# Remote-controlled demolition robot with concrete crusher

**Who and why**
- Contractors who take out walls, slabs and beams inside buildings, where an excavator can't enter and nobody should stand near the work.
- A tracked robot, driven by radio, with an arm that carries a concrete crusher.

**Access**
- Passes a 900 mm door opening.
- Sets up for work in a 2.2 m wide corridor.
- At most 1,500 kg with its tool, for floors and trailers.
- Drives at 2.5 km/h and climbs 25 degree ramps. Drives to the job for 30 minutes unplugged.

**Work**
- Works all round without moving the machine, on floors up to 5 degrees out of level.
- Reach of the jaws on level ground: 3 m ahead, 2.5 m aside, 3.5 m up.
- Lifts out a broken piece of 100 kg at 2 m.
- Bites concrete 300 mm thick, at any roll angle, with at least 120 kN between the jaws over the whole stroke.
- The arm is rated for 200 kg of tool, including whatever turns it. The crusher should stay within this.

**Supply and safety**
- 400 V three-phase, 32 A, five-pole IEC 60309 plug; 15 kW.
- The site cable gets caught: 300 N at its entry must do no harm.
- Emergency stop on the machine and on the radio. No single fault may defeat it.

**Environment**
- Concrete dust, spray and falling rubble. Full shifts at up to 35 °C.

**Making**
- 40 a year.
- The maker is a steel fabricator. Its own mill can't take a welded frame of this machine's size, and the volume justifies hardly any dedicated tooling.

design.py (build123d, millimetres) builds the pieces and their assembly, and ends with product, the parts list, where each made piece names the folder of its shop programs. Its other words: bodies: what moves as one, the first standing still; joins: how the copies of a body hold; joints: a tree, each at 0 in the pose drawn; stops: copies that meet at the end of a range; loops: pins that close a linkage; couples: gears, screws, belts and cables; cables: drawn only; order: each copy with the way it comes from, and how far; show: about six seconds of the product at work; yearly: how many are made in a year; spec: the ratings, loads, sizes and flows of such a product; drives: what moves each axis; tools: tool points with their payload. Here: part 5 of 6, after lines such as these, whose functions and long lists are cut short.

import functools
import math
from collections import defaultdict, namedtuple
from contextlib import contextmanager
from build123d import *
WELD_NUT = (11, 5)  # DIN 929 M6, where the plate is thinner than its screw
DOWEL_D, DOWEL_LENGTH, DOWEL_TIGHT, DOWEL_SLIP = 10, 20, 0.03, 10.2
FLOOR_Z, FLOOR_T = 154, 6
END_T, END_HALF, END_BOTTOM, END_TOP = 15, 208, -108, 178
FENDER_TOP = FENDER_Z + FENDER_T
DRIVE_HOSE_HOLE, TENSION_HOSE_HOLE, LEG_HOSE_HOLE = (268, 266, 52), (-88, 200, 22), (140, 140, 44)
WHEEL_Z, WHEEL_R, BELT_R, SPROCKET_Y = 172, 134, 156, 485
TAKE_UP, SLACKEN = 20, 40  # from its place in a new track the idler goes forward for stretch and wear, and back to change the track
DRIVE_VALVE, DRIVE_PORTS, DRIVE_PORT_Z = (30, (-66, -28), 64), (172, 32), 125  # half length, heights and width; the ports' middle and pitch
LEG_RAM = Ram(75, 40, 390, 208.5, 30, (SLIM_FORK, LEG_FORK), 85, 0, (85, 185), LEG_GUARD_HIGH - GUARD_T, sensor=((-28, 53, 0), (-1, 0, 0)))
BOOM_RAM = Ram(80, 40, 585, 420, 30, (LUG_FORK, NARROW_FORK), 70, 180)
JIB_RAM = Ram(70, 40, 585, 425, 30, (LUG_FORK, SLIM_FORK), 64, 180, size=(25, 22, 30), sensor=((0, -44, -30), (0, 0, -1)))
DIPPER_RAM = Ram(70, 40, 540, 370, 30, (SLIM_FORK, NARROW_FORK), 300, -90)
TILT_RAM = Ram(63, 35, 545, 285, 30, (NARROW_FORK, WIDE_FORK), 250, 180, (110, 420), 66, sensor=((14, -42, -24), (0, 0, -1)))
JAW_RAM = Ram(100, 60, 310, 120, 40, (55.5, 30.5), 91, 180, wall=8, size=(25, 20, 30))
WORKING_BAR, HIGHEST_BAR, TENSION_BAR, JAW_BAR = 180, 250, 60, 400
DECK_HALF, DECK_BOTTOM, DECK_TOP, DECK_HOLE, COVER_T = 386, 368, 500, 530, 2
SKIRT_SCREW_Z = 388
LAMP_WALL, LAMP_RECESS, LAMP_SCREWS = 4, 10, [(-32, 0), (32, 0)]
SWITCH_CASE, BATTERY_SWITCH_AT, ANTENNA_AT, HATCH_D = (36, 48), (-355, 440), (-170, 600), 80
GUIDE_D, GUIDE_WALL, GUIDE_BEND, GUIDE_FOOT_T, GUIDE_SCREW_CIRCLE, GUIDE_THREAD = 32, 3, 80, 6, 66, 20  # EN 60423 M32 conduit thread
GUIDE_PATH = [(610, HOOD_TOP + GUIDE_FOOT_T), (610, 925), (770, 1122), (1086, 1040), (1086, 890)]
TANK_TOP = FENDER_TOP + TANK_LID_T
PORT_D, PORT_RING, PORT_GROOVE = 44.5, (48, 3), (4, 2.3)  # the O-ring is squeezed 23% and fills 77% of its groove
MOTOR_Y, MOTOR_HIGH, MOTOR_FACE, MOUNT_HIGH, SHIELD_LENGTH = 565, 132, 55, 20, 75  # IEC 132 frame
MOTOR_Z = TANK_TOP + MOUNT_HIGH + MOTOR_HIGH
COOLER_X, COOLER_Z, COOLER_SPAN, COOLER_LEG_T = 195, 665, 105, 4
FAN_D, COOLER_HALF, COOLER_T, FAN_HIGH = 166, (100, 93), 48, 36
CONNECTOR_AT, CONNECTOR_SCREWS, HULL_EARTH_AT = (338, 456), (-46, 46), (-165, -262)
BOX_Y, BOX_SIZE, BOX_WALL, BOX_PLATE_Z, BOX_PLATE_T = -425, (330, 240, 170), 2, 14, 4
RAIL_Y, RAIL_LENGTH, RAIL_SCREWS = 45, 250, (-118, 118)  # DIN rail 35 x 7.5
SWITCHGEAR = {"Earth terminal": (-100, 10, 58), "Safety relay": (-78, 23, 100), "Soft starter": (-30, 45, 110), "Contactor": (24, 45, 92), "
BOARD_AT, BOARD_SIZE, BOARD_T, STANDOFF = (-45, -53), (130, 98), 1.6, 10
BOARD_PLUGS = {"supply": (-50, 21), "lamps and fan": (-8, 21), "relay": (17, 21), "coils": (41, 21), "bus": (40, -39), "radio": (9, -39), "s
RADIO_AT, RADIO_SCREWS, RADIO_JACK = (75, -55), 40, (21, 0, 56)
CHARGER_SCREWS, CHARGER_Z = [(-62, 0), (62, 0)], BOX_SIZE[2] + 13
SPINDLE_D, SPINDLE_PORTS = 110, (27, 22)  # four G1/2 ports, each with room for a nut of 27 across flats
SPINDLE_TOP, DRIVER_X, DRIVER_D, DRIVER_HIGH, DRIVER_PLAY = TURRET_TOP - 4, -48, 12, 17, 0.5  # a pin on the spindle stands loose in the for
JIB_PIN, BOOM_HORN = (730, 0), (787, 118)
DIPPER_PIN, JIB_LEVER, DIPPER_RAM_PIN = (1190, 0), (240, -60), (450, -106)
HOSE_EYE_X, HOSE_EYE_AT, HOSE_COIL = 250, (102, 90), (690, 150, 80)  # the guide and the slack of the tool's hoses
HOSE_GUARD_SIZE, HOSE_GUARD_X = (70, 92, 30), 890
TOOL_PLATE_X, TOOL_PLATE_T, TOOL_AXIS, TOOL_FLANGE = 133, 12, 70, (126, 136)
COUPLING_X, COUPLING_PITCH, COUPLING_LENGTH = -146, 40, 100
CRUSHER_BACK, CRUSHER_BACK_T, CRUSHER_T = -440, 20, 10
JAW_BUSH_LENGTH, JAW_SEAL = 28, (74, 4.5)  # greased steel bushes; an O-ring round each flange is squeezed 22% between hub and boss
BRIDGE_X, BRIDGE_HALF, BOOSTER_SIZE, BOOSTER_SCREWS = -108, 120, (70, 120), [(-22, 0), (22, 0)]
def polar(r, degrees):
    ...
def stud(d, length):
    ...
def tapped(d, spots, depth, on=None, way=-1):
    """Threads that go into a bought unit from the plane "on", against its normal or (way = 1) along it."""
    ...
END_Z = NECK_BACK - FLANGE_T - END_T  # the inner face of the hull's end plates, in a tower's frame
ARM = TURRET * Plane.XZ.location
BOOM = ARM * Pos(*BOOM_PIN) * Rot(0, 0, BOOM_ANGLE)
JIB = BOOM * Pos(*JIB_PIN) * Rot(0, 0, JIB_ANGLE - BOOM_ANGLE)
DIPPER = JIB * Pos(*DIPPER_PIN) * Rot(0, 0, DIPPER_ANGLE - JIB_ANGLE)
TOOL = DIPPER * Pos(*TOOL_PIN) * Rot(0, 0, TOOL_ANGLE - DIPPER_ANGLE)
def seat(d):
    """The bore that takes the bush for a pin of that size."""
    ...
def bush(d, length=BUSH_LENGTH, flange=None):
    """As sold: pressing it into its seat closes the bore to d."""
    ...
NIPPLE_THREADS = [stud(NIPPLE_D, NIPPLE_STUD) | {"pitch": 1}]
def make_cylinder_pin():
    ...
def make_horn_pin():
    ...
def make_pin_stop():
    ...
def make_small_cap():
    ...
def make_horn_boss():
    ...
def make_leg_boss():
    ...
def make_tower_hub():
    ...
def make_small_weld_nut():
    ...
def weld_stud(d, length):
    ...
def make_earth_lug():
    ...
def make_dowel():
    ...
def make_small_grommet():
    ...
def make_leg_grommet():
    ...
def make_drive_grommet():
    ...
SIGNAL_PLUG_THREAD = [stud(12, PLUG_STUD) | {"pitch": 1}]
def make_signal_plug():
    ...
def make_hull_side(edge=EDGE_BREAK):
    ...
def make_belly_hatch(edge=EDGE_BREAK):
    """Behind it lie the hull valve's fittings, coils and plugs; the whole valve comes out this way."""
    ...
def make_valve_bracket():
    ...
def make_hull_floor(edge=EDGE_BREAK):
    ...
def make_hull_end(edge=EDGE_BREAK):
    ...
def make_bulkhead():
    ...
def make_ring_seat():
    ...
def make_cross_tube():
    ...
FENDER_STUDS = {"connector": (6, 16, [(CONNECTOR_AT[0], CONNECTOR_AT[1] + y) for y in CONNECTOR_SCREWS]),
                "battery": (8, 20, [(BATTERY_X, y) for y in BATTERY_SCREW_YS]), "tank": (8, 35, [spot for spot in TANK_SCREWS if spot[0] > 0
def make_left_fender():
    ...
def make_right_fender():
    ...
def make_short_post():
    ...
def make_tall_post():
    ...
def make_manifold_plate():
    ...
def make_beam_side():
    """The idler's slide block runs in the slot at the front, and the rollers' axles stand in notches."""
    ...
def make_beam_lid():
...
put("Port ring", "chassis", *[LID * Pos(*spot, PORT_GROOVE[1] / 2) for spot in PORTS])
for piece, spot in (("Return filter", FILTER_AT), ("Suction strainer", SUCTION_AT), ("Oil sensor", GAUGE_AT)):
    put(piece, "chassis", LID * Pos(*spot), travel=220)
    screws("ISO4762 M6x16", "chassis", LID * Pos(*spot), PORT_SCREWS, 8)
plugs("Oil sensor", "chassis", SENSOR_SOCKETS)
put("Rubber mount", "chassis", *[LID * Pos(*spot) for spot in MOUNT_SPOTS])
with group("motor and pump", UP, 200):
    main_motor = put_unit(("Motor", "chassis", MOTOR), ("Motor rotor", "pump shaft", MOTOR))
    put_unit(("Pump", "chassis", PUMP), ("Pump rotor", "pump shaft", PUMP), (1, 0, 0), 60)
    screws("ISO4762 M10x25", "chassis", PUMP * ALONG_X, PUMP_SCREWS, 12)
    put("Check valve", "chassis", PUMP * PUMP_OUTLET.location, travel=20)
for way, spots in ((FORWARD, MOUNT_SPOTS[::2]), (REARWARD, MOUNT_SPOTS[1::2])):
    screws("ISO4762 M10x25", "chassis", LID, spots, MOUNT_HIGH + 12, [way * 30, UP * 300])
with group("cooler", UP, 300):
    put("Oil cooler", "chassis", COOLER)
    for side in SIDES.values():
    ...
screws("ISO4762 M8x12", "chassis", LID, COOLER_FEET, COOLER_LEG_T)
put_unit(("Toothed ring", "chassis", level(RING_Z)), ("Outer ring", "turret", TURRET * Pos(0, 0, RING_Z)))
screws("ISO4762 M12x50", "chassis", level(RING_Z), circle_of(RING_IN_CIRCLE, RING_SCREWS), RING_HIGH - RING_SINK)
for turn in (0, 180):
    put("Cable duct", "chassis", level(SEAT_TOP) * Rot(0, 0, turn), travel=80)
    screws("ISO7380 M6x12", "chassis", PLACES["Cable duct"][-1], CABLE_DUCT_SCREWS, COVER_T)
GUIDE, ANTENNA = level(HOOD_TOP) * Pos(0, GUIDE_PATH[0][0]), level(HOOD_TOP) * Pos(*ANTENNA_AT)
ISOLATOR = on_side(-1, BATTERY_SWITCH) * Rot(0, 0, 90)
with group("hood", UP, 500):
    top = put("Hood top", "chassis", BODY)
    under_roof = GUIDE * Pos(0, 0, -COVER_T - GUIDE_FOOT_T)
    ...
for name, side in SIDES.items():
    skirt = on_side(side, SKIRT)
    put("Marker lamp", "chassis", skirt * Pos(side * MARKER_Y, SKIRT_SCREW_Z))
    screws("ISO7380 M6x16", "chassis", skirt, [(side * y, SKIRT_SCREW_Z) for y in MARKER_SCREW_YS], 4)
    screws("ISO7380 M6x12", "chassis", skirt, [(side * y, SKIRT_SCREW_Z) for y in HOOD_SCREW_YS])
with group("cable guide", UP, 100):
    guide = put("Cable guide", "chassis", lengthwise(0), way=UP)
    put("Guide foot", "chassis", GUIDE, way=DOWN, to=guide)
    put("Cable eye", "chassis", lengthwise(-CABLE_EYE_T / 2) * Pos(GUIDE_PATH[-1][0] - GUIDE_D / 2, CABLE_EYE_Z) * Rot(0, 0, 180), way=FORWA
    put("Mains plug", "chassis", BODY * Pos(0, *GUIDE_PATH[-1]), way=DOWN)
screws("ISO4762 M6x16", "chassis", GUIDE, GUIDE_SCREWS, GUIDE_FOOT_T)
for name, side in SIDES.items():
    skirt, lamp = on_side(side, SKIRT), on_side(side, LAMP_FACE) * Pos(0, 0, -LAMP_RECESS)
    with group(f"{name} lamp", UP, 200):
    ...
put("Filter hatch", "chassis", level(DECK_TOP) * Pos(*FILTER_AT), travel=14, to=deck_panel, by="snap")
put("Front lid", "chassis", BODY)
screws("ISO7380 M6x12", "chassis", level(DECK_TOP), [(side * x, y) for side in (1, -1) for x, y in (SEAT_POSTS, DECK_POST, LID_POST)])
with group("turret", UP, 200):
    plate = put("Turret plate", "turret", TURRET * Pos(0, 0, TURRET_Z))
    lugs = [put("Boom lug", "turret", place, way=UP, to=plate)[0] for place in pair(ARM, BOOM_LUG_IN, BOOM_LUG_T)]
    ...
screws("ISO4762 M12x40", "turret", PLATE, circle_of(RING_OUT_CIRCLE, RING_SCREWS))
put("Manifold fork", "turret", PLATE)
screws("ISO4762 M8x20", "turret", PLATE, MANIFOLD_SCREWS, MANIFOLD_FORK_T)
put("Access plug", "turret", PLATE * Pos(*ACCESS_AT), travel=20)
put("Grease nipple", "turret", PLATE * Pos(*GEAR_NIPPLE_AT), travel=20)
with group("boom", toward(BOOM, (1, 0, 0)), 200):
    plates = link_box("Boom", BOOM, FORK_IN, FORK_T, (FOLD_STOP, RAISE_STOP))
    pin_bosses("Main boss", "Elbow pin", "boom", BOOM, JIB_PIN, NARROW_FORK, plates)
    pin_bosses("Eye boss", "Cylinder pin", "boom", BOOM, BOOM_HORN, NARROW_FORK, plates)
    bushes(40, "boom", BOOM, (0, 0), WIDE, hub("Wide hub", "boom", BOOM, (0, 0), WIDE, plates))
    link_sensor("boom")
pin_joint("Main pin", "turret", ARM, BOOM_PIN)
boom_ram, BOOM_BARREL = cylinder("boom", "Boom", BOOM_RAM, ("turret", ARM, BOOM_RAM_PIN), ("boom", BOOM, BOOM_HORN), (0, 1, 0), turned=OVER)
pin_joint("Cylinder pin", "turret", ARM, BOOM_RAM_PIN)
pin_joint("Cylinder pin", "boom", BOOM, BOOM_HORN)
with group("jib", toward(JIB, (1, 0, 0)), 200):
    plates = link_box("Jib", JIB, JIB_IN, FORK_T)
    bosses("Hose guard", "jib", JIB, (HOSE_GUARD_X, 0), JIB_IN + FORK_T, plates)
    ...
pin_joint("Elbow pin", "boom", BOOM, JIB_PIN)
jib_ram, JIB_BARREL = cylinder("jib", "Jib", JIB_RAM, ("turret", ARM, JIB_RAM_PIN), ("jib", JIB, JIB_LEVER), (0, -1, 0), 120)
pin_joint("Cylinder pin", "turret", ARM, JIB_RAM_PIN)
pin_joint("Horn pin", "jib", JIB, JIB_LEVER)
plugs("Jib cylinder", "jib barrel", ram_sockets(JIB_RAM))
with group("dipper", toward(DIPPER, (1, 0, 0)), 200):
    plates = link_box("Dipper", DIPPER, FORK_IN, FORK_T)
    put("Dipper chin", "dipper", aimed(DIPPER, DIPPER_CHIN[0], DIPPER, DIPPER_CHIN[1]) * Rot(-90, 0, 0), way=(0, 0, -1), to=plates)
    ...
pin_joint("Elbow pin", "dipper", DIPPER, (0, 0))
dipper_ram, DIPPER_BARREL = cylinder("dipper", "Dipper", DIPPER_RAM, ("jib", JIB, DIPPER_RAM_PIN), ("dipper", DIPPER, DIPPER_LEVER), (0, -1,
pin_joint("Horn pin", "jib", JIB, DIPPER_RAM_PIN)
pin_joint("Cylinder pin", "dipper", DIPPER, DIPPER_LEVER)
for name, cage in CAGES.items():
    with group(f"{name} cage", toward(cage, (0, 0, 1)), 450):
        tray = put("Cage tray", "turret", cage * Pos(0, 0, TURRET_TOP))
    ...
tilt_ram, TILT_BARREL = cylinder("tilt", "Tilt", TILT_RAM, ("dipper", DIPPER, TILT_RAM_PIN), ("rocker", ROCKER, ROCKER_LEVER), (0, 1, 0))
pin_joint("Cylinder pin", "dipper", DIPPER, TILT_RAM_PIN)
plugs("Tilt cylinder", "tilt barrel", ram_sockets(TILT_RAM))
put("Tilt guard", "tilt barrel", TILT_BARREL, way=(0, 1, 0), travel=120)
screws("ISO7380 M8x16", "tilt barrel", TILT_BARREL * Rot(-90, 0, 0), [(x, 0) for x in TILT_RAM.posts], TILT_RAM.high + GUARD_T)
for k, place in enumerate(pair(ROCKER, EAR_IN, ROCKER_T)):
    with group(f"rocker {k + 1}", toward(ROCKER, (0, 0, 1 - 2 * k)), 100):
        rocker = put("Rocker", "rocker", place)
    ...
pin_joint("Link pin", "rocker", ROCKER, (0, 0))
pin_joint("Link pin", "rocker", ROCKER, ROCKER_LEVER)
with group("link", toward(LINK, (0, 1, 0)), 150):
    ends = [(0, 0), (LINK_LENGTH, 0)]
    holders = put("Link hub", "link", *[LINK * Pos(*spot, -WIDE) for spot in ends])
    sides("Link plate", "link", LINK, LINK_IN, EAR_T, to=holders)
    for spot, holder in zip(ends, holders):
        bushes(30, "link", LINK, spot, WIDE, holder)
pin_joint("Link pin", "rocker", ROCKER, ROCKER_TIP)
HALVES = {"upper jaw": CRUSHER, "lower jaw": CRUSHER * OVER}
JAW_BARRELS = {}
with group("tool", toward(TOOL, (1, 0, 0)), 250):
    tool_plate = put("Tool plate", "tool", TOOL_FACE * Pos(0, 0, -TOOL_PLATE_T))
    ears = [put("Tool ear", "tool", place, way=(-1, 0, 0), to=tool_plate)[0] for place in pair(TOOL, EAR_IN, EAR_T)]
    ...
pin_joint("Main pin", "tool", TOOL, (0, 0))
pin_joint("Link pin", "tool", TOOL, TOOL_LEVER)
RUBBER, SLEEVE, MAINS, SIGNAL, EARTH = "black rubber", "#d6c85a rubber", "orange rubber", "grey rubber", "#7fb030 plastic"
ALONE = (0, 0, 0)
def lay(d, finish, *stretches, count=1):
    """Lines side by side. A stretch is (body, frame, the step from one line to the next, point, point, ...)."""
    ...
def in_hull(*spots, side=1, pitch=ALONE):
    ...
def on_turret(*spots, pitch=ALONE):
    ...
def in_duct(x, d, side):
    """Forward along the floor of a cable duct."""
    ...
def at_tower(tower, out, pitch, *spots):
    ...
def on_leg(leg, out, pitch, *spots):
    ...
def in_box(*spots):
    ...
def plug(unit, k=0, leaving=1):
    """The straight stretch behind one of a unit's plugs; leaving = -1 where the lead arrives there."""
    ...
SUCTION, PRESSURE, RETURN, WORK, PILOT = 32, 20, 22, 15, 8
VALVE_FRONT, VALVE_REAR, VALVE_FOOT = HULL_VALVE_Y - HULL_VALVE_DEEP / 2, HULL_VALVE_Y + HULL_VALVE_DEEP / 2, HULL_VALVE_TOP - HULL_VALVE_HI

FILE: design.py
lay(RETURN, RUBBER, in_hull((95, 622, 696), (52, 580, 692), (42, 506, 660), (46, 454, 590), (46, 446, 516), (24, 428, 462), (-28, 402, 444), (-72, 370, 440)))
lay(PILOT, RUBBER, in_hull((143, 154, 312), (161, 183, 309), (171, 227, 319), (169, 264, 360), (176, 296, 405), (215, 379, 436), (266, 440, 450),
                           (290, 530, 470), (280, 610, 486), (270, 636, MOTOR_Z - 20)))
lay(14, RUBBER, in_hull((180, 556, MOTOR_Z + 42), (149, 513, 603), (126, 474, 570), (120, 444, 504), (116, 432, 492), (72, 356, TANK_TOP + 66)))
lay(16, RUBBER, in_hull((84, 328, 426), (75, 287, 399), (95, 243, 355), (135, 198, 351), (165, 146, 375), (169, 50, 377), (163, -25, 337), (140, -81, 281),
                        (125, -120, 262)))
lay(12, RUBBER, in_hull((90, -120, 262), (89, -74, 285), (111, 0, 318), (126, VALVE_FRONT, 322)))
for d, side in ((PRESSURE, 1), (RETURN, -1)):
    lay(d, RUBBER, in_hull((126, VALVE_FRONT, 385), (118, 26, 385), (82, -6, 385), (46, -14, 385), side=side))
for d, side in ((12, 1), (PILOT, -1)):
    lay(d, RUBBER, in_hull((90, VALVE_FRONT, 350), (87, 33, 350), (68, 8, 350), (48, 0, 350), side=side))

# Oil: tracks, tensioners and legs
for name, side in SIDES.items():
    lay(WORK, RUBBER, in_hull((90, 130, VALVE_FOOT), (91, 133, 282), side=side, pitch=(0, 30, 0)), in_hull((102, 160, 251), side=side, pitch=(0, 8, 18)),
        in_hull((134, 212, 253), (153, 236, 259), (197, 265, 266), (212, 290, 262), side=side, pitch=(0, 0, 16)),
        in_hull((211, 326, 244), side=side, pitch=(0, 11, 12)), in_hull((211, 344, 198), (211, 356, 146), side=side, pitch=(0, 16, 4)),
        in_hull((188, 382, 121), (DRIVE_PORTS[0], 424, DRIVE_PORT_Z), (DRIVE_PORTS[0], SPROCKET_Y - DRIVE_VALVE[0], DRIVE_PORT_Z), side=side,
                pitch=(-DRIVE_PORTS[1], 0, 0)), count=2)
    lay(PILOT, RUBBER, in_hull((126, 130, VALVE_FOOT), (134, 114, 264), (142, 72, 238), (134, -31, 243), (149, -79, 211), (180, -88, 200),
                               (220, -88, 200), (273, -88, 200), side=side))
    beside_motor = 130 if side > 0 else 164
    runs = {"front": [in_hull((54, 96, VALVE_FOOT), (54, 94, 286), side=side, pitch=(0, -26, 0)),
                      in_hull((63, 61, 256), (97, -1, 277), (125, -64, 301), (171, -153, 306), (181, -240, 312), (181, -380, 345), (160, -480, 385),
                              side=side, pitch=(0, 0, 13))],
            "rear": [in_hull((18, 124, VALVE_FOOT), (18, 126, 286), side=side, pitch=(0, -26, 0)), in_hull((32, 152, 245), side=side, pitch=(6, -6, -14)),
                     in_hull((59, 184, 241), (103, 230, 292), side=side, pitch=(10, -6, -8)),
                     in_hull((117, 245, 350), (beside_motor, 298, 402), (beside_motor, 380, 397), (beside_motor, 660, 394), side=side, pitch=(13, 0, 0))]}
    leads = {"front": in_hull((72, 137, 174), (135, 94, 192), (166, 30, 242), (176, -100, 270), (181, -240, 288), (180, -380, 325), (187, -486, 367), side=side),
             "rear": in_hull((35, 83, 175), (102, 116, 193), (138, 172, 274), (116, 252, 305), (136, 270, 371), (beside_motor + 12, 300, 396),
                             (beside_motor + 17, 380, 391), (beside_motor + 17, 660, 391), side=side)}
    for k, ((end, tower), facing) in enumerate(zip(TOWERS.items(), (1, -1))):
        leg, out, (x, y, _), number = f"{end} {name} leg", side * facing, LEG_HOSE_HOLE, 2 * k + (side < 0)
        lay(12, RUBBER, *runs[end], at_tower(tower, out, (13, 0, 0), (x - 2, y + 3, END_Z - 22), (x - 4, y + 3, END_Z + END_T)),
            at_tower(tower, out, (8, 11, 0), (133, 152, -78)), on_leg(leg, out, (0, 6, 14), (-13, 65, 22)), on_leg(leg, out, (0, 0, 24), (21, 73, 26)),
            on_leg(leg, out, (0, 0, 26), (LEG_RAM.block - LEG_RAM.size[0], 64, 0)), count=2)
        # The lead of the leg's stroke and pressure sensors follows its hoses
        lay(6, SIGNAL, plug("Hull valve", 2 + number), leads[end],
            at_tower(tower, out, ALONE, (x + 15, y + 2, END_Z - 22), (x + 13, y + 2, END_Z + END_T), (140, 143, -67)), on_leg(leg, out, ALONE, (0, 50, -4)),
            plug("Leg cylinder", number, -1))

# Oil: from the manifold's spindle to the turret's valves, and from these to the slew motor and the lift cylinders
PORT_X, PORT_Y = SPINDLE_PORTS
lay(PRESSURE, RUBBER, on_turret((-PORT_X, PORT_Y, SPINDLE_TOP), (-27, 28, 580), (-34, 66, 626), (-72, 112, 630), (-116, 150, 600)))
lay(PRESSURE, RUBBER, on_turret((-164, 185, 591), (-210, 155, 578), (-246, 93, 562), (-250, 0, 556), (-244, -92, 560), (-208, -160, 570), (-134, -186, 580),
                                (-72, -185, 583)))
lay(PRESSURE, RUBBER, on_turret((-104, 206, 590), (-60, 210, 589), (0, 214, 588), (106, 214, 587)))
lay(RETURN, RUBBER, on_turret((106, 250, 587), (0, 252, 580), (-130, 250, 572), (-222, 200, 566), (-268, 100, 562), (-276, 0, 560), (-268, -100, 562),
                              (-222, -196, 568), (-140, -238, 580), (-72, -240, 584)))
lay(RETURN, RUBBER, on_turret((-PORT_X, -PORT_Y, SPINDLE_TOP), (-26, -52, 565), (-25, -84, 584), (-24, -150, 586)))
lay(12, RUBBER, on_turret((PORT_X, PORT_Y, SPINDLE_TOP), (18, 26, 581), (-2, 62, 631), (16, 96, 696), (70, 122, 706), (106, 165, 671)))
lay(PILOT, RUBBER, on_turret((PORT_X, -PORT_Y, SPINDLE_TOP), (24, -28, 581), (7, -71, 600), (0, -150, 586)))
lay(PILOT, RUBBER, on_turret((-72, -212, 594), (-150, -208, 600), (-224, -160, 592), (-256, -80, 582), (-262, 0, 580), (-256, 80, 582), (-226, 176, 598),
                             (-160, 236, 604), (-70, 244, 610), (50, 236, 616), (106, 226, 620)))
lay(12, RUBBER, on_turret((106, 196, 636), (86, 196, 665), (71, 194, 704), (42, 176, 734), pitch=(0, -13, 13)), count=2)

# The lift cylinders have their ports close by their pins, and their hoses hang in free loops: the boom's are 240 longer than their widest span, the jib's 60
lay(WORK, RUBBER, on_turret((-50, -150, 665), (-66, -116, 659), (-86, -79, 685), pitch=(18, 0, 0)),
    ("boom barrel", BOOM_BARREL, (0, -17, 0), (161, -22, 54)), ("boom barrel", BOOM_BARREL, (14, -10, 0), (213, 17, 63)),
    ("boom barrel", BOOM_BARREL, (12, 8, -10), (211, 78, 50)), ("boom barrel", BOOM_BARREL, (0, 6, -22), (159, 101, 20)),
    ("boom barrel", BOOM_BARREL, (0, 0, -28), (BOOM_RAM.block + BOOM_RAM.size[0], 65, 0)), count=2)
lay(WORK, RUBBER, on_turret((72, -172, 626), (129, -177, 614), (221, -192, 584), (286, -183, 586), pitch=(0, 0, 18)),
    ("jib barrel", JIB_BARREL, (20, 0, 0), (33, -39, 122), (JIB_RAM.block - 2, -41, 52), (JIB_RAM.block, -42, JIB_RAM.size[2])), count=2)


def over_the_boom(pitch, z, bow=0):
    """The slack loop behind the boom and over its top joint, as far as the root of the jib."""
    return [("boom", BOOM, (0, pitch, 0), (330, 175 + 0.7 * bow, z), (470, 262 + bow, z), (600, 275 + bow, z)),
            ("boom", BOOM, (0.7 * pitch, 0.7 * pitch, 0), (718, 222 + 0.7 * bow, z), (792 + 0.1 * bow, 122 + 0.2 * bow, 1.1 * z)),
            ("jib", JIB, (0, pitch, 0), (30, 105, 1.1 * z), (150, 80, z))]


def along_the_jib(pitch, side, y=0):
    """Through the guard and close by the dipper's pin, where the joint takes least hose."""
    x = HOSE_GUARD_X
    return [("jib", JIB, (0, pitch, 0), (300, 42 + y, side * 74), (540, 16 + y, side * 65), (x - 45, 12 + y, side * 62), (x + 45, 12 + y, side * 62),
             (1090, 10 + y, side * 92)),
            ("dipper", DIPPER, (0, pitch, 0), (0, 20 + y, side * 105))]


def hose_coil(pitch, r):
    """A full turn beside the rocker, which draws in by 180 of hose as dipper and tool curl"""
    x, y, _ = HOSE_COIL
    return ("dipper", DIPPER, (0, 0, pitch), *[Vector(x, y, 122 + 5.5 * k) + polar(r, 45 * k - 90) for k in range(9)])


# Oil: up the right of the arm to the crusher and its rotator, up the left to the dipper's and the tilt cylinder
for d, finish, x, bow, below, couplings in ((17, SLEEVE, 25, 0, 0, 1), (8, RUBBER, -15, 105, -34, -1)):
    pitch, end = d + 2, (TOOL_PLATE_X + TOOL_PLATE_T - COUPLING_LENGTH, TOOL_AXIS + couplings * COUPLING_PITCH, -COUPLING_X)
    (z, y), r = HOSE_EYE_AT, HOSE_COIL[2] - below / 2
    y += 6 + below / 2
    sleeve_end = ("dipper", DIPPER, (0, 0, pitch), (HOSE_COIL[0] - 100, HOSE_COIL[1] - r + 8, 118))
    lay(d, finish, ("turret", ARM, (-pitch, 0, 0), (x - 10, 740, 150), (x, 785, 110), (x + 5, 870, 92)), *over_the_boom(pitch, 94 + 0.2 * bow, bow),
        *along_the_jib(pitch, 1, below), ("dipper", DIPPER, (0, 0.7 * pitch, 0.7 * pitch), (110, y - 26, z + 2)),
        ("dipper", DIPPER, (0, 0, pitch), (HOSE_EYE_X - 30, y, z), (HOSE_EYE_X + 24, y, z), (440, y + 6, z + 6)), sleeve_end, count=2)
    lay(d, RUBBER, sleeve_end, hose_coil(pitch, r), ("tool", TOOL, (0, COUPLING_PITCH, 0), Vector(end) + Vector(-55, -4, 10), end), count=2)
lay(13, SLEEVE, ("turret", ARM, (0, 15, 0), (106, 720, -190), (59, 759, -182)), ("turret", ARM, (-15, 0, 0), (58, 819, -107), (35, 870, -92)), *over_the_boom(15, -94),
    *along_the_jib(15, -1), ("dipper", DIPPER, (0, 15, 0), (90, 72, -94)),
    ("tilt barrel", TILT_BARREL, (0, 8, -12), (165, -46, -44), (TILT_RAM.block - 28, -54, -8)), count=2)
lay(13, SLEEVE, ("turret", ARM, (0, 15, 0), (106, 676, -180)), ("turret", ARM, (-11, 11, 0), (59, 722, -141), (55, 767, -124)),
    ("turret", ARM, (-15, 0, 0), (31, 812, -91), (0, 870, -92)), *over_the_boom(15, -110, 32),
    ("jib", JIB, (0, 15, 0), (330, 10, -92), (520, -50, -84)), ("dipper barrel", DIPPER_BARREL, (0, 15, 0), (200, 10, -70), (DIPPER_RAM.block - 28, 0, -58)), count=2)

# Oil: from the rotator's swivel past the spine to the intensifier; from this in arches, 60 longer than their span, to the jaws' cylinders
for name, half in HALVES.items():
    lay(WORK, RUBBER, ("crusher", half, ALONE, (CRUSHER_BACK - CRUSHER_BACK_T, 4, 16), (-395, 8, 16), (-335, 16, 16), (BRIDGE_X - BOOSTER_SIZE[1], 17, 16)))
    lay(13, RUBBER, ("crusher", half, (0, 0, 42), (-128, BOOSTER_SIZE[0] / 2, 0), (-128, 56, 0), (-143, 92, 0), (-178, 106, 0)),
        (f"{name} barrel", JAW_BARRELS[name], (0, 0, 42), (160, -68, 0), (JAW_RAM.block + JAW_RAM.size[0], -68, 0)), count=2)


def entry(x, z):
    """Three points through a grommet of the electric box, from outside."""
    return [(x, BOX_SIZE[1] / 2 + y, z) for y in (26, -1, -14)]


def terminal(name, x=0, row=1):
    """The way down to a terminal of the switchgear's rear row or (row = -1) its front row."""
    return [(SWITCHGEAR[name][0] + x, RAIL_Y + row * y, BOX_PLATE_Z + BOX_PLATE_T + z) for y, z in ((40, 80), (34, 55))]


def board_plug(name, x=0):
    return [(BOARD_AT[0] + BOARD_PLUGS[name][0] + x, BOARD_AT[1] + BOARD_PLUGS[name][1], BOX_PLATE_Z + BOX_PLATE_T + STANDOFF + BOARD_T + z) for z in (60, 8)]


def to_board(x, z, plug, shift=0):
    """From a grommet, over or past the switchgear, to a plug of the control board."""
    return in_box(*entry(x, z), (x, 92, z + 25), (x * 0.9, 45, 142), (board_plug(plug, shift)[0][0], board_plug(plug)[0][1] + 16, 130), *board_plug(plug, shift))


def down_to_box(x, z, side, y=0):
    """From over the hull's side down behind the electric box."""
    return in_hull((245, -285 + y, 450), (197, -305 + y, 424), (x + 35, -290, 385), (x + 8, -262, FLOOR_Z + z + 50), side=side)


# Supply rails
#   400 V, 3 phases and earth, 32 A: plug, main switch, breaker, contactor, soft starter, motor (28 A, its thermistor in the same cable);
#     the breaker also feeds the charger. Hood, hull and motor each have their earth; the site supplies through a 30 mA RCD.
#   24 V, from two batteries in parallel (160 A) through the lockable isolator: battery pump (125 A, through its own fuse and contactor) and the fuse box
#     beside the isolator, whose fuses guard the leads to the control board (15 A) and from the charger (30 A). With both switches off nothing can move.
#   The board's branches, each behind a blade fuse in a holder: controller and radio 2 A, sensors 2 A, hull's lamps 3 A, fan 5 A, stop circuit 2 A, valves 7.5 A.
#   5 V, 1 A, from the board's converter: controller, CAN driver and the sensors' pull-ups.
# Drivers and inputs
#   Stop button and the radio's stop contacts: the two channels of the safety relay (plug "relay"). One of its paths feeds the contactors' coils, the other the
#     valves; they meet in no lead outside the box, either one stops the robot, and the controller reads both back (plug "coils").
#   Motor contactor and the battery pump's contactor: outputs Q1 and Q2. Fan, 2.5 A: output Q3; head and marker lamps, 0.6 A: output Q4 (plug "lamps and fan").
#   Valve banks: drivers of their own on the CAN bus (plug "bus"). Its lead carries no 24 V but the relay's, 6 A at most, on two contacts of 6 A each way;
#     the slip ring takes it to the turret, and the slew encoder is a node in the manifold. Without current the spools centre, the load-holding valves shut
#     and the spring brakes close.
#   Work lamps, 0.75 A each: the fused output of the valve bank in the same cage, switched over the bus.
#   The legs' stroke and pressure sensors: the hull valve's fused ports. The jib cylinder's pressure sensors, and the bus up the arm to the inclinometers of
#     boom, jib and dipper and the tilt cylinder's stroke sensor: the side valve's fused ports.
#   Oil sensor and filter switch: plug "sensors". Radio and the hull's inclinometer: plug "radio"; the antenna stands on the hood.
#   The bus and the leads of sensors and work lamps end in keyed M12 plugs; the board's leads, in coded screw plugs.
# The controller's limits, from the inclinometers, the slew encoder and the cylinders' sensors; it weighs the load by the jib cylinder's pressures
#   It keeps the overturning moment, with that of slewing, under 75% of the righting moment, and slews at half speed beyond 2 m of reach.
#   Only while all four legs are down and bear load does it reckon about the middles of the pads. On level ground the teeth then reach at most 3.0 m aside
#     and 3.4 m ahead; with 100 kg in the jaws, 2.5 and 2.9 m.
#   Otherwise, and when a sensor fails, it reckons about the tracks' rollers and wheels: 1.8 m aside and 2.1 m ahead; with 100 kg, 1.3 and 1.6 m. No leg rises
#     and no track runs until the arm is inside this limit.
#   It slows the jib before its stops, and slews the stretched arm on slopes of 11 degrees at most. Within 90 degrees of astern it keeps the boom above
#     88 degrees, so that the jib's cylinder and its hoses clear the hood.
# All that the hood carries is wired through its two connectors, with loops that let it rise 200 before they are unplugged.
GUIDE_AXIS = FilletPolyline(*GUIDE_PATH, radius=GUIDE_BEND)
SWITCH_IN, SWITCH_OUT = MAIN_SWITCH.from_local_coords((0, 30, -52)), MAIN_SWITCH.from_local_coords((0, -SWITCH_CASE[1], -34))
BUTTON_BACK = STOP_BUTTON.from_local_coords((0, 0, -46))
LUG_END = [(22, 0, 3), (34, 0, 3)]

# Mains: plug, H07RN-F 5G6 to the main switch, the hood's connector, breaker, contactor, soft starter, motor; breaker to charger
lay(18, MAINS, ("chassis", lengthwise(0), ALONE, *[GUIDE_AXIS @ (1 - k / 40) for k in range(41)]),
    in_hull((0, 610, 786), (16, 622, 742), (48, 634, 684), (122, 628, 636), (230, 608, 612), SWITCH_IN))
lay(15, MAINS, in_hull(SWITCH_OUT, (324, 606, 478), (304, 644, 432), (252, 650, 410), (204, 616, 404), (208, 560, 404), (258, 540, 408),
                       (316, 536, 416), (338, 490, 422)))
lay(15, MAINS, in_hull((338, 432, FENDER_TOP + 72), (322, 392, 462), (292, 326, 465)), in_duct(284, 15, 1), down_to_box(125, 110, 1),
    in_box(*entry(125, 110)[:2], (113, 92, 99), terminal("Breaker", 18)[1]))
lay(9, MAINS, in_box(*terminal("Breaker", row=-1)[::-1], (52, 2, 112), *terminal("Contactor", row=-1)))
lay(9, MAINS, in_box(*terminal("Contactor", -8)[::-1], (-3, 90, 112), *terminal("Soft starter", 10)))
lay(14, MAINS, in_hull((-95, 565, MOTOR_Z + 138), (-205, 505, 678), (-295, 430, 590), (-290, 390, 478), (-280, 300, 462)), in_duct(282, 14, -1), down_to_box(55, 110, -1),
    in_box(*entry(-55, 110)[:2], (-51, 90, 98), terminal("Soft starter", -16)[1]))
lay(8, MAINS, in_box((30, 90, CHARGER_Z + 25), (45, 135, CHARGER_Z + 10), (80, 160, 150), *entry(90, 110), *terminal("Breaker", -8)))

# Earth: from the mains cable's earth core to the hood's post and the connector; on to the earth terminal, the hull's post and, in its cable, the motor
lay(5, EARTH, in_hull(SWITCH_IN, (284, 622, 622), (272, 664, 660), (240, 668, 722), (140, 667, 746), (76, 658, 772)), ("chassis", HOOD_EARTH, ALONE, *LUG_END[::-1]))
lay(5, EARTH, in_hull((328, 432, FENDER_TOP + 72), (308, 398, 470), (298, 326, 476)), in_duct(300, 5, 1), down_to_box(55, 110, 1, -14),
    in_box(*entry(55, 110), (36, 92, 132), (-70, 92, 140), *terminal("Earth terminal")))
lay(5, EARTH, ("chassis", HULL_EARTH, ALONE, *LUG_END), in_hull((-114, -250, 196), (-118, -254, 218)),
    in_box(*entry(-125, 60), (-128, 60, 80), (-118, 14, 112), *terminal("Earth terminal", row=-1)))

# 24 V: batteries, isolator, battery pump and fuse box; from this to charger and control board. The thin leads have two cores each
lay(10, RUBBER, in_hull((270, -212, 426), (262, -275, 420), (200, -346, 448), (0, -356, 450), (-200, -346, 448), (-262, -275, 420), (-270, -212, 426),
                        pitch=(0, 0, 11)), count=2)
lay(10, RUBBER, in_hull((-326, -212, 415), (-330, -270, 418), pitch=(0, 0, 14)), ("chassis", ISOLATOR, (14, 0, 0), (0, 26, -36)), count=2)
lay(10, RUBBER, ("chassis", ISOLATOR, (14, 0, 0), (4, -6, -52)),
    in_hull((-286, -356, 410), (-240, -352, 421), (-190, -345, 424), (-121, -299, 372), (-76, -244, 334), (-62, -193, 315), pitch=(0, 0, 14)), count=2)
lay(10, RUBBER, ("chassis", ISOLATOR, ALONE, (-14, 16, -52)), in_hull((-306, -328, 386), (-282, -316, 380)))
lay(8, RUBBER, in_hull((-52, -490, 368), (-120, -470, 392), (-185, -440, 424), (-244, -412, 422), (-270, -376, 394), (-274, -335, 382)))
lay(8, RUBBER, in_hull((-262, -300, FENDER_TOP + 28), (-246, -300, 414), (-197, -302, 421), (-110, -278, 323), (-37, -243, 280)),
    in_box(*entry(-20, 60)[:2], (-20, 100, 80), (-24, 88, 128), (-44, 45, 146), (-84, -12, 130), *board_plug("supply")))

# Bus: the hull's inclinometer, board, hull valve, slip ring, main valve, side valve, the inclinometers of the arm and the tilt cylinder's sensor;
# from the valves to the jib cylinder's sensors and the work lamps
lay(6, SIGNAL, plug("Angle sensor"), in_hull((34, -68, 184), (46, -76, 230), (44, -92, 300), (36, -140, 330), (30, -200, 318), (52, -255, 262)),
    to_board(55, 60, "radio", -6))
lay(9, SIGNAL, plug("Hull valve"), in_hull((134, -30, 268), (160, -100, 250), (161, -200, 234), (139, -245, 223)),
    in_box(*entry(125, 60), (126, 40, 68), (124, -60, 84), (90, -102, 105), (24, -100, 116), *board_plug("bus")))
lay(9, SIGNAL, plug("Hull valve", 1), in_hull((-130, -24, 282), (-110, -69, 359), (-50, -137, 405), (-12, -124, 417)), plug("Manifold", leaving=-1))
lay(9, SIGNAL, on_turret((45, 0, SPINDLE_TOP), (38, -10, 581), (10, -44, 628), (0, -78, 656)), plug("Main valve", leaving=-1))
lay(9, SIGNAL, plug("Main valve", 1), on_turret((-196, -156, 614), (-242, -80, 596), (-250, 0, 590), (-242, 80, 598), (-216, 170, 622),
                                                (-150, 232, 646), (-40, 232, 668)), plug("Side valve", leaving=-1))
lay(6, RUBBER, plug("Side valve", 3), on_turret((250, 179, 618), (309, 174, 598)), ("jib barrel", JIB_BARREL, ALONE, (42, -32, -128)), plug("Jib cylinder", leaving=-1))
lay(6, RUBBER, plug("Side valve", 2), on_turret((122, 162, 808), (94, 146, 800), (84, 122, 756), (98, 106, 712)),
    ("boom", BOOM, ALONE, (72, 22, -104), (160, 6, -92), (280, 0, -88)), plug("Angle sensor", 1, -1))
lay(6, RUBBER, plug("Angle sensor", 2), ("boom", BOOM, ALONE, (560, -20, -88), (660, -16, -98), (*JIB_PIN, -102)),
    ("jib", JIB, ALONE, (110, -6, -88), (240, -6, -68), (420, -20, -60), (570, -20, -70)), plug("Angle sensor", 3, -1))
lay(6, RUBBER, plug("Angle sensor", 4), ("jib", JIB, ALONE, (HOSE_GUARD_X - 45, -28, -62), (HOSE_GUARD_X + 45, -26, -62), (1090, -14, -92), (DIPPER_PIN[0], -4, -102)),
    ("dipper", DIPPER, ALONE, (130, 4, -84), (280, 10, -86)), plug("Angle sensor", 5, -1))
lay(6, RUBBER, plug("Angle sensor", 6), ("dipper", DIPPER, ALONE, (520, 7, -88), (512, 53, -88), (400, 76, -96), (296, 109, -113)), plug("Tilt cylinder", leaving=-1))
lay(5, RUBBER, plug("Main valve", 2), on_turret((-36, -196, 868), (-14, -196, 866), (4, -196, 854), (17, -196, 850)))
lay(5, RUBBER, plug("Side valve", 1), on_turret((122, 196, 800), (90, 196, 800), (10, 196, 796), (-8, 196, 832), (17, 196, 850)))

# Fan; filter switch and oil sensor
lay(6, RUBBER, in_hull((COOLER_X + FAN_D / 2, MOTOR_Y, 733), (286, MOTOR_Y, 733), (296, 548, 728), (296, 480, 722), (296, 446, 680), (298, 416, 510),
                       (310, 330, 472)), in_duct(312, 6, 1), down_to_box(90, 60, 1, -26),
    to_board(90, 60, "lamps and fan", 8))
lay(6, SIGNAL, in_hull((-15, 352, TANK_TOP + 40), (-26, 345, 464), (-66, 342, 480), (-95, 352, TANK_TOP + 70)))
lay(6, SIGNAL, plug("Oil sensor"), in_hull((-78, 290, 416), (-120, 296, 430), (-170, 304, 446), (-266, 293, 472)),
    in_duct(296, 6, -1), down_to_box(90, 60, -1, -14), to_board(-90, 60, "sensors"))

# Stop circuit: button, the hood's connector, contactors, board and radio, all by way of the safety relay
lay(6, SIGNAL, in_hull(BUTTON_BACK, (-6, 546, 736), (-50, 576, 709), (-105, 560, 720), (-138, 507, 736), (-200, 490, 730), (-274, 500, 686), (-322, 456, 610), (-342, 452, 500),
                       (-340, 470, FENDER_TOP + 72)))
lay(6, SIGNAL, in_hull((-338, 432, FENDER_TOP + 72), (-324, 396, 460), (-306, 320, 466)), in_duct(305, 6, -1), down_to_box(90, 110, -1, -26),
    in_box(*entry(-90, 110), *terminal("Safety relay", 5)))
lay(6, SIGNAL, in_hull((-45, -193, 300), (-50, -240, 270), (-54, -264, 232)), in_box(*entry(-55, 60), (-58, 98, 85), (-72, 94, 110), *terminal("Safety relay", -5)))
lay(5, SIGNAL, in_box(*board_plug("coils")[::-1], (-20, -25, 118), (-54, -5, 123), *terminal("Safety relay", 8, -1)))
lay(6, SIGNAL, in_box(*board_plug("relay")[::-1], (-40, -23, 108), (-65, -8, 113), *terminal("Safety relay", 2.5, -1)))
lay(5, SIGNAL, in_box(*terminal("Safety relay", -3, -1)[::-1], (-60, 4, 131), (-10, 2, 131), *terminal("Contactor", -14, -1)))
lay(5, SIGNAL, plug("Radio receiver"), in_box((59, -72, 134), (-10, -85, 126), *board_plug("radio", 6)))
lay(5, SIGNAL, plug("Radio receiver", 1), in_box((58, -34, 128), (-61, -19, 139), *terminal("Safety relay", -8.5, -1)))

# Antenna: coax through the hood's right connector to the radio
lay(5, RUBBER, ("chassis", ANTENNA, ALONE, (0, 0, -14), (0, 0, -36)),
    in_hull((-140, 580, 744), (-104, 530, 750), (-130, 480, 752), (-210, 476, 738), (-282, 486, 690), (-324, 444, 610), (-346, 438, 500), (-346, 456, FENDER_TOP + 72)))
lay(5, RUBBER, in_hull((-348, 432, FENDER_TOP + 72), (-336, 394, 460), (-316, 320, 466)), in_duct(314, 5, -1), down_to_box(20, 110, -1, -8),
    in_box(*entry(-20, 110), (-12, 88, 134), (20, 45, 150), (80, -24, 138),
           *[(RADIO_AT[0] + RADIO_JACK[0], RADIO_AT[1], BOX_PLATE_Z + BOX_PLATE_T + RADIO_JACK[2] + z) for z in (36, 0)]))

# Head lamps; from these through the hood's connectors to the marker lamps
for name, side in SIDES.items():
    lamp = on_side(side, LAMP_FACE) * Pos(0, 0, -LAMP_RECESS)
    lay(5, RUBBER, ("chassis", lamp, ALONE, (0, 3, 0), (0, 3, -30)), in_hull((290, -420, 416), (240, -375, 420), (190, -350, 418), (120, -320, 400), side=side),
        in_hull((-70, -285, 375), (-118, -264, 320)), to_board(-125, 110 + 2 * side, "lamps and fan", 3 * side - 6))
    lay(5, RUBBER, ("chassis", lamp, ALONE, (0, -3, 0), (0, -3, -30)),
        in_hull((326, -420, 392), (346, -360, 376), (362, -280, 396), (364, 0, 412), (364, 340, 414), (352, 392, 412), (348, CONNECTOR_AT[1] - 34, 412), side=side))
    lay(5, RUBBER, in_hull((350, CONNECTOR_AT[1] + 34, 428), (354, 530, 432), (354, 610, 446), (348, 660, 432), (352, 650, 396), (362, 590, 400),
                           (370, MARKER_Y + 8, 410), (DECK_HALF, MARKER_Y, SKIRT_SCREW_Z + 23), side=side))

# ---------------------------------------------------------------- The pieces
S355, SHEET, C45, ALLOY, WEAR = "structural steel S355", "steel DC01", "steel C45", "alloy steel 42CrMo4", "wear steel 450 HB"
BLACK, YELLOW = "#26262b paint", "#e6cf3c paint"
MADE = [
    (S355, BLACK, "Hull floor, Hull side, Hull end, Cross tube, Manifold plate, Bulkhead, Ring seat, Short post, Tall post, Left fender, Right fender, "
                  "Beam side, Beam lid, Drive plate, Drive stay, Cover post, Yoke arm, Yoke bridge, Slide block, Tank lid, Tank shell, Tank end, Cooler leg, "
                  "Leg side, Leg belly, Leg back, Leg toe, Leg boss, Shoe, Wedge shoe, Leg guard, Mirrored leg guard, Guide foot, Cable guide, Cable eye, Manifold fork, "
                  "Cage tray, Cage wall, Cage hoop, Cage rail, Cage roof, Boom side, Boom back, Boom belly, Jib side, Jib back, Jib belly, Hose guard, "
                  "Dipper side, Dipper back, Dipper belly, Dipper chin, Tilt guard, Rocker, Link plate, Tool ear, Tool plate, "
                  "Earth post, Drain boss, Eye boss, Jib boss, Short boss, Main boss, Link hub, Wide hub, Narrow hub, "
                  "Pin stop, Boom stop, Hose eye, Sensor pad, Belly hatch, Valve bracket, Foot rim, Roof tab, Cage shield, Hose loop"),
    (S355, YELLOW, "Tower flange, Tower neck, Tower cheek, Tower doubler, Tower belly, Tower rib, Horn boss, Tower hub, Nose post, Guide backing, Turret plate, "
                   "Boom lug, Rear lug, Front lug, Turret boss, Lug boss, Crusher back, Crusher cheek, Crusher doubler, Crusher roof, Crusher boss, Jaw boss, "
                   "Crusher bridge, Crusher heel, Crusher spine, Yellow pin stop"),
    (SHEET, YELLOW, "Nose, Left track cover, Right track cover, Left deck, Right deck, Front lid, Hood top, Left hood side, Right hood side, Hood back"),
    (SHEET, BLACK, "Hood wall, Cable duct"),
    (S355, "blackened steel", "Pad plate"),
    (S355, "zinc steel", "Gear plate"),
    (C45, BLACK, "Sprocket"),
    (C45, "blackened steel", "Small cap, Large cap, Clevis cap"),
    (C45, "zinc steel", "Jaw cap"),
    (C45, YELLOW, "Crusher cap"),
    (ALLOY, "chrome", "Clevis pin, Jaw pin"),
    (ALLOY, BLACK, "Cylinder pin, Link pin, Horn pin, Elbow pin, Main pin"),
    (ALLOY, YELLOW, "Crusher pin"),
    (ALLOY, "blackened steel", "Pinion"),
    (WEAR, "#161618 paint", "Jaw"),
    (ALLOY, "#55565c paint", "Tooth"),
    ("rubber NR", "black rubber", "Foot pad"),
    ("PA12", "#101218 paint", "Left lamp housing, Right lamp housing"),
    ("PA12", "light grey plastic", "Cooler duct"),
    ("FR4", "green plastic", "Control board"),
]


def bought(name, grams, finish=BLACK, material="steel", threads=None):
    return {"bought": name, "grams": grams, "finish": finish, "material": material, **({"threads": threads} if threads else {})}


def bought_cylinder(piece, ram, barrel_grams, rod_grams, sensors=None):
    bar, extras = (HIGHEST_BAR, "cushioned, with load-holding valve and composite-lined eyes") if ram is not JAW_RAM else (
        JAW_BAR, "with pilot-operated check valve on its closing port, clevis and composite-lined eye")
    name = f"hydraulic cylinder {ram.bore}/{ram.rod} x {ram.stroke}, {bar} bar, made to order, {extras}" + (f"; {sensors} built in" if sensors else "")
    return {f"{piece} cylinder": bought(name, barrel_grams, threads=ram_threads(ram)),
            f"{piece} rod": bought(name, rod_grams, "chrome" if ram is not JAW_RAM else "blackened steel")}


TRAVEL_DRIVE = "hydraulic travel drive, 80 cm3 orbital motor with planetary gearbox 5.5:1, counterbalance valve, spring brake and face seal"
TENSIONER = f"hydraulic block cylinder 40/30 x {TAKE_UP + SLACKEN}, single-acting, with check and relief valve"
ROLLER = "track roller 100 for rubber track 180, hardened, oil-filled, with face seals"
IDLER = "front idler 268 for rubber track 180, hardened, oil-filled, with face seals"
SLEW_RING = "four-point ball slewing bearing 518 x 374 x 56, inner teeth m4 z95, sealed, made to order"
SLEW_DRIVE = "hydraulic orbital motor 160 cm3 with spring brake, SAE A flange, keyed shaft 32 in tapered roller bearings for 20 kN"
MANIFOLD = "hydraulic rotary manifold, 4 passages, with drive pin, 6-way slip ring for 10 A and slew encoder"
WORK_LAMP = "LED work lamp 24 V 18 W"
MAIN_MOTOR = "induction motor 400 V 15 kW for close-coupled pumps, 2 poles, frame 132 with feet, SAE A end shield, keyed hollow shaft 19.05 and thermistor"
MAIN_PUMP = "axial piston pump 18 cm3, load sensing with power limiter, 250 bar, SAE A"
ROTATOR = "hydraulic worm rotator with orbital motor and 2-way oil swivel, endless"
BUSH_BORE = "bore H9 once pressed into H7"
BOUGHT = {
    **bought_cylinder("Leg", LEG_RAM, 6000, 5000, "stroke and pressure sensors"), **bought_cylinder("Boom", BOOM_RAM, 9000, 7500),
    **bought_cylinder("Jib", JIB_RAM, 8000, 6500, "two pressure sensors"), **bought_cylinder("Dipper", DIPPER_RAM, 7500, 6500),
    **bought_cylinder("Tilt", TILT_RAM, 7000, 6000, "CAN stroke sensor and bus termination"), **bought_cylinder("Jaw", JAW_RAM, 8200, 7500),
    **{f"Bush {d}": bought(f"flanged dry bush, filament-wound PTFE composite, {d} x {seat(d)} x 29, {BUSH_BORE}", grams, "#7a6a4a plastic", "phenolic laminate")
       for d, grams in ((30, 20), (40, 28), (50, 34))},
    "Jaw bush": bought(f"flanged plain bush 60 x 66 x 31, steel case-hardened to 58 HRC and ground, with grease grooves, {BUSH_BORE}", 160, "blackened steel"),
    "Jaw seal": {"bought": f"ORING {JAW_SEAL[0]}x{JAW_SEAL[1]}", "material": "rubber NBR"},
    "Grease nipple": bought("grease nipple DIN 71412 A, M10 x 1", 6, "zinc steel", threads=NIPPLE_THREADS),
    "Roller": bought(ROLLER, 3800), "Roller pin": bought(ROLLER, 750, "steel", threads=ROLLER_THREADS),
    "Idler": bought(IDLER, 7800), "Idler pin": bought(IDLER, 650, "steel", threads=IDLER_THREADS),
    "Track": bought("rubber track belt 180 x 72 x 36, steel-corded", 24000, "black rubber", "rubber"),
    "Travel drive": bought(TRAVEL_DRIVE, 12000), "Travel drum": bought(TRAVEL_DRIVE, 7000, threads=DRUM_THREADS),
    "Tensioner": bought(TENSIONER, 3000, threads=TENSIONER_THREADS), "Tensioner rod": bought(TENSIONER, 600, "chrome", threads=TENSION_ROD_THREADS),
    "Toothed ring": bought(SLEW_RING, 16000, "blackened steel"), "Outer ring": bought(SLEW_RING, 15000, "blackened steel", threads=RING_THREADS),
    "Slew motor": bought(SLEW_DRIVE, 10000), "Slew shaft": bought(SLEW_DRIVE, 800, "steel", threads=SLEW_SHAFT_THREADS),
    "Manifold": bought(MANIFOLD, 7500, threads=MANIFOLD_SOCKETS), "Manifold spindle": bought(MANIFOLD, 4000, "steel"),
    # The rotator's mass is an estimate: a solid flange, a cored case with worm and motor, and a hollow head round the swivel
    "Rotator": bought(ROTATOR, 33000, threads=ROTATOR_THREADS), "Rotator head": bought(ROTATOR, 25000, threads=ROTOR_THREADS),
    "Motor": bought(MAIN_MOTOR, 45800, "#3a4a5c paint", "aluminium", MOTOR_THREADS), "Motor rotor": bought(MAIN_MOTOR, 18200, "steel"),
    "Pump": bought(MAIN_PUMP, 9500, threads=PUMP_THREADS), "Pump rotor": bought(MAIN_PUMP, 2000, "steel"),
    "Check valve": bought("in-line check valve 60 L/min, 350 bar, ISO 6149 M22", 200, "zinc steel", threads=CHECK_VALVE_THREAD),
    "Intensifier": bought(f"hydraulic pressure intensifier 2.5:1 with bypass for 52 L/min and relief valve at {JAW_BAR} bar", 4000, threads=BOOSTER_THREADS),
    "Rubber mount": bought("rubber-metal mount 40 x 20, M10 stud and thread", 90, "black rubber", "steel", MOUNT_THREADS),
    "Oil cooler": bought("air-oil cooler 0.09 kW/K with bypass valve and guarded fan 24 V 60 W", 4500, BLACK, "aluminium", COOLER_THREADS),
    "Duct seal": bought("self-adhesive EPDM foam gasket 8 x 6", 5, "black rubber", "foam"),
    "Filter hatch": bought(f"rubber blanking plug for a {HATCH_D} hole", 35, "#e6cf3c rubber", "rubber NBR"),
    "Return filter": bought("tank-top return filter 10 um with filler cap, breather and clogging switch", 900, "aluminium", "aluminium"),
    "Suction strainer": bought("suction flange with strainer and a port for the pump's case drain", 600, "zinc steel"),
    "Oil sensor": bought("oil level and temperature sensor 24 V", 250, "black plastic", "PA6", SENSOR_SOCKETS),
    "Battery pump": bought("pump unit 24 V 3 kW with gear pump, check valve, fuse and contactor", 13000, threads=UNIT_THREADS),
    "Hull valve": bought("load-sensing proportional valve bank, 8 sections, CAN, 24 V, with unloading valve, pressure sensor and four fused sensor ports", 19000,
                         "#4a4a50 paint", threads=BUS_SOCKETS + LEG_SOCKETS),

    "Main valve": bought("load-sensing proportional valve bank, 6 sections, 60 L/min, CAN, 24 V, with a fused 2 A output", 16000, threads=sum(MAIN_VALVE_SOCKETS, [])),
    "Side valve": bought("load-sensing proportional valve bank, 4 sections, 60 L/min, CAN, 24 V, with a fused 2 A output and two fused sensor ports", 7000,
                         threads=sum(SIDE_VALVE_SOCKETS, [])),
    "Pressure filter": bought("pressure filter 315 bar, 60 L/min", 3500),
    "Battery": bought("LiFePO4 battery 25.6 V 40 Ah with protection, thermistor and fuse", 9000, "#2b3f66 plastic", "ABS"),
    "Electric box": bought("steel enclosure 330 x 240 x 170, IP66, with membrane grommets", 4500, "light grey paint", threads=BOX_THREADS),
    "Box lid": bought("gasketed lid for enclosure 330 x 240", 1300, "light grey paint", threads=LID_THREADS),
    "DIN rail": bought("DIN rail 35 x 7.5 x 250", 85, "zinc steel"),
    "Breaker": bought("motor circuit breaker 400 V 32 A with phase monitor, spring clip for DIN rail", 400, "light grey plastic", "PA6"),
    "Contactor": bought("contactor 400 V 32 A, coil 24 V 6 W, spring clip for DIN rail", 550, "light grey plastic", "PA6"),
    "Soft starter": bought("soft starter 400 V 15 kW, spring clip for DIN rail", 700, "dark grey plastic", "PA6"),
    "Safety relay": bought("two-channel safety relay 24 V with cross-fault detection and two enabling paths of 8 A, spring clip for DIN rail", 200, "yellow plastic", "PA6"),
    "Charger": bought("battery charger and supply, 400 V to 28 V 20 A, fused, IP67", 1800, "aluminium", "aluminium"),
    "Radio receiver": bought("radio control receiver 24 V with CAN, stop contacts and GSM tracker", 350, "black plastic", "PA6", RADIO_SOCKETS),
    "Antenna": bought("low-profile antenna 868 MHz and GSM, IP67, central fixing 22", 120, "black plastic", "PC", PANEL_THREAD),
    "Angle sensor": bought("inclinometer 24 V, CAN, gyro-compensated, IP67", 200, BLACK, "aluminium", ANGLE_SOCKETS),
    "Fuse box": bought("sealed fuse holder 32 V with blade fuses 15 A and 30 A, IP67", 90, "black plastic", "PA6"),
    "Isolator block": bought("battery isolator switch 48 V 200 A, 2 poles, IP65, with a clip for its handle", 300, "black plastic", "PA6"),
    "Board spacer": bought("hexagon spacer M3 x 10, male and female", 2, "brass", "brass", SPACER_THREADS),
    "Main switch": bought("lockable rotary handle, central fixing 22", 80, "black plastic", "PA6", PANEL_THREAD),
    "Stop button": bought("emergency stop head, turn to release, central fixing 22", 50, "red plastic", "PA6", PANEL_THREAD),
    "Switch block": bought("main switch 400 V 40 A, 3 poles, in an IP65 case with glands and a clip for its handle", 350, "light grey plastic", "PA6"),
    "Button block": bought("stop contact block, two positive-opening contacts, in an IP65 case with a gland and a clip for its head", 60, "black plastic", "PA6"),
    "Hood connector": bought("heavy-duty connector, modular, keyed, 4 poles 40 A and earth, 6 signal poles and a coax, IP65, with glands", 350,
                             "light grey paint", "aluminium"),
    "Earth terminal": bought("earth terminal 10 mm2, spring clip for DIN rail", 30, "green plastic", "PA6"),
    "Earth lug": bought("ring terminal M6 for 6 mm2, tinned", 3, "zinc steel", "copper"),
    "Port ring": {"bought": f"ORING {PORT_RING[0]}x{PORT_RING[1]}", "material": "rubber NBR"},
    "Drain plug": bought("drain plug DIN 908 M14 x 1.5 with captive FKM seal", 20, "zinc steel", threads=DRAIN_THREAD),
    "Access plug": bought("screw plug DIN 908 M22 x 1.5", 50, "zinc steel", threads=ACCESS_THREAD),
    "Small weld nut": bought("weld nut DIN 929 M6", 3, material="mild steel S235", threads=tapped(6, [(0, 0)], WELD_NUT[1], Plane.XY, 1)),
    **{f"Weld stud M{d}x{length}": bought(f"weld stud ISO 13918 RD M{d} x {length}", round(d * d * length / 200), "steel", "mild steel S235", [stud(d, length)])
       for d, length, _ in FENDER_STUDS.values()},
    "Panel nut": bought("lock nut M22 x 1.5", 10, "black plastic", "PA6", PANEL_NUT_THREAD),
    "Mains plug": bought("plug IEC 60309 400 V 32 A, 5 poles, with cord grip and conduit entry M32 x 1.5", 300, "#a8322e plastic", "PA6", PLUG_THREAD),
    "Head lamp": bought("LED lamp 24 V 6 W", 40, "#aab4c8 plastic", "PC"),
    "Lamp screw": bought("thread-forming screw 4 x 14 for plastics", 2, "blackened steel", threads=[stud(4, 14) | {"pitch": -1.5}]),
    "Hose coupling": bought("flat-face hydraulic coupling ISO 16028 size 10, 350 bar, yellow passivated", 380, "brass", threads=COUPLING_THREAD),
    "Marker lamp": bought("LED marker lamp 24 V 1 W, smoked lens", 40, "#2a2410 plastic", "PC"),
    "Work lamp": bought(WORK_LAMP, 350, BLACK, "aluminium"),
    "Dowel": {"bought": f"ISO2338 {DOWEL_D}x{DOWEL_LENGTH}"},
    "Lock nut": {"bought": "ISO7040 M6"}, "Large lock nut": {"bought": "ISO7040 M8"},
    "Screw sleeve": bought("flanged compression limiter for M6, 4 long", 2, "blackened steel"),
    "Signal plug": bought("M12 plug, keyed, 5 poles, IP67, moulded onto its lead", 15, "black plastic", "PA6", SIGNAL_PLUG_THREAD),
    "Bus plug": bought("M12 hybrid plug, Y-coded, four power contacts of 6 A and two shielded pairs, IP67, moulded onto its lead", 18, "black plastic", "PA6",
                       SIGNAL_PLUG_THREAD),
    "Bus terminator": bought("M12 plug with CAN terminating resistor 120 ohm, IP67", 15, "black plastic", "PA6", SIGNAL_PLUG_THREAD),
    **{f"{piece} grommet": bought(f"rubber grommet for a {d} hole", d // 4, "black rubber", "rubber NBR")
       for piece, d in (("Small", TENSION_HOSE_HOLE[2]), ("Leg", LEG_HOSE_HOLE[2]), ("Drive", DRIVE_HOSE_HOLE[2]), ("Guide", GUIDE_D))},
    "Lamp lens": bought(WORK_LAMP, 25, "#d8d8dc plastic", "PC"),
}
SAME_SHAPE = {"Turret boss": "Main boss", "Jib boss": "Horn boss", "Earth post": "Cover post", "Yellow pin stop": "Pin stop"}
PIECES = {name: {"folder": SAME_SHAPE.get(name, name).lower().replace(" ", "_"), "material": material, "finish": finish}
          for material, finish, names in MADE for name in names.split(", ")}
PIECES |= BOUGHT | {name: {"bought": size, "finish": "blackened steel"} for name, size in SCREWS.items()}


def copies(name, piece):
    return [place * piece for place in PLACES[name]]


if __name__ == "__main__":
    assembly = Compound(children=[
        *copies("Hull floor", make_hull_floor()),  # Hull floor
        *copies("Earth post", make_cover_post()),  # Earth post
        *copies("Hull side", make_hull_side()),  # Hull side
        *copies("Hull end", make_hull_end()),  # Hull end
        *copies("Valve bracket", make_valve_bracket()),  # Valve bracket
        *copies("Cross tube", make_cross_tube()),  # Cross tube
        *copies("Manifold plate", make_manifold_plate()),  # Manifold plate
        *copies("Bulkhead", make_bulkhead()),  # Bulkhead
        *copies("Ring seat", make_ring_seat()),  # Ring seat
        *copies("Short post", make_short_post()),  # Short post
        *copies("Beam side", make_beam_side()),  # Beam side
        *copies("Drive plate", make_drive_plate()),  # Drive plate
        *copies("Drive stay", make_drive_stay()),  # Drive stay
        *copies("Beam lid", make_beam_lid()),  # Beam lid
        *copies("Cover post", make_cover_post()),  # Cover post
        *copies("Left fender", make_left_fender()),  # Left fender
        *copies("Tall post", make_tall_post()),  # Tall post
        *copies("Small weld nut", make_small_weld_nut()),  # Small weld nut
        *copies("Weld stud M6x16", weld_stud(6, 16)),  # Weld stud M6x16
        *copies("Weld stud M8x20", weld_stud(8, 20)),  # Weld stud M8x20
        *copies("Weld stud M8x35", weld_stud(8, 35)),  # Weld stud M8x35
        *copies("Right fender", make_right_fender()),  # Right fender
        *copies("Leg grommet", make_leg_grommet()),  # Leg grommet
        *copies("Drive grommet", make_drive_grommet()),  # Drive grommet
        *copies("Small grommet", make_small_grommet()),  # Small grommet
        *copies("Dowel", make_dowel()),  # Dowel
        *copies("Yoke bridge", make_yoke_bridge()),  # Yoke bridge
        *copies("Yoke arm", make_yoke_arm()),  # Yoke arm
        *copies("Slide block", make_slide_block()),  # Slide block
        *copies("Tensioner", make_tensioner()),  # Tensioner
        *copies("Tensioner rod", make_tensioner_rod()),  # Tensioner rod
        *copies("Cap screw M12x30", screw("ISO4762 M12x30")),  # Cap screw M12x30
        *copies("Idler pin", make_idler_pin()),  # Idler pin
        *copies("Idler", make_idler()),  # Idler
        *copies("Cap screw M10x20", screw("ISO4762 M10x20")),  # Cap screw M10x20
        *copies("Roller pin", make_roller_pin()),  # Roller pin
        *copies("Roller", make_roller()),  # Roller
        *copies("Small cap", make_small_cap()),  # Small cap
        *copies("Sunk screw M8x20", screw("ISO10642 M8x20")),  # Sunk screw M8x20
        *copies("Travel drive", make_travel_drive()),  # Travel drive
        *copies("Travel drum", make_travel_drum()),  # Travel drum
        *copies("Cap screw M10x25", screw("ISO4762 M10x25")),  # Cap screw M10x25
        *copies("Sprocket", make_sprocket()),  # Sprocket
        *copies("Cap screw M10x30", screw("ISO4762 M10x30")),  # Cap screw M10x30
        *copies("Track", make_track()),  # Track
        *copies("Left track cover", make_left_track_cover()),  # Left track cover
        *copies("Button screw M6x12", screw("ISO7380 M6x12")),  # Button screw M6x12
        *copies("Right track cover", make_right_track_cover()),  # Right track cover
        *copies("Tower flange", make_tower_flange()),  # Tower flange
        *copies("Tower neck", make_tower_neck()),  # Tower neck
        *copies("Tower cheek", make_tower_cheek()),  # Tower cheek
        *copies("Tower doubler", make_tower_doubler()),  # Tower doubler
        *copies("Tower belly", make_tower_belly()),  # Tower belly
        *copies("Tower rib", make_tower_rib()),  # Tower rib
        *copies("Nose post", make_nose_post()),  # Nose post
        *copies("Horn boss", make_horn_boss()),  # Horn boss
        *copies("Yellow pin stop", make_pin_stop()),  # Yellow pin stop
        *copies("Tower hub", make_tower_hub()),  # Tower hub
        *copies("Bush 30", bush(30)),  # Bush 30
        *copies("Leg belly", make_leg_belly()),  # Leg belly
        *copies("Leg side", make_leg_side()),  # Leg side
        *copies("Leg toe", make_leg_toe()),  # Leg toe
        *copies("Wedge shoe", make_wedge_shoe()),  # Wedge shoe
        *copies("Leg boss", make_leg_boss()),  # Leg boss
        *copies("Pin stop", make_pin_stop()),  # Pin stop
        *copies("Leg back", make_leg_back()),  # Leg back
        *copies("Foot rim", make_foot_rim()),  # Foot rim
        *copies("Pad plate", make_pad_plate()),  # Pad plate
        *copies("Foot pad", make_foot_pad()),  # Foot pad
        *copies("Button screw M8x12", screw("ISO7380 M8x12")),  # Button screw M8x12
        *copies("Leg cylinder", make_leg_cylinder()),  # Leg cylinder
        *copies("Leg rod", make_leg_rod()),  # Leg rod
        *copies("Cylinder pin", make_cylinder_pin()),  # Cylinder pin
        *copies("Horn pin", make_horn_pin()),  # Horn pin
        *copies("Leg guard", make_leg_guard()),  # Leg guard
        *copies("Mirrored leg guard", make_mirrored_leg_guard()),  # Mirrored leg guard
        *copies("Button screw M8x16", screw("ISO7380 M8x16")),  # Button screw M8x16
        *copies("Nose", make_nose()),  # Nose
        *copies("Cap screw M16x35", screw("ISO4762 M16x35")),  # Cap screw M16x35
        *copies("Shoe", make_shoe()),  # Shoe
        *copies("Angle sensor", make_angle_sensor()),  # Angle sensor
        *copies("Cap screw M6x10", screw("ISO4762 M6x10")),  # Cap screw M6x10
        *copies("Signal plug", make_signal_plug()),  # Signal plug
        *copies("Hull valve", make_hull_valve()),  # Hull valve
        *copies("Bus plug", make_signal_plug()),  # Bus plug
        *copies("Belly hatch", make_belly_hatch()),  # Belly hatch
        *copies("Battery pump", make_battery_pump()),  # Battery pump
        *copies("Manifold", make_manifold()),  # Manifold
        *copies("Manifold spindle", make_manifold_spindle()),  # Manifold spindle
        *copies("Cap screw M8x20", screw("ISO4762 M8x20")),  # Cap screw M8x20
        *copies("Earth lug", make_earth_lug()),  # Earth lug
        *copies("Electric box", make_electric_box()),  # Electric box
        *copies("Gear plate", make_gear_plate()),  # Gear plate
        *copies("DIN rail", make_din_rail()),  # DIN rail
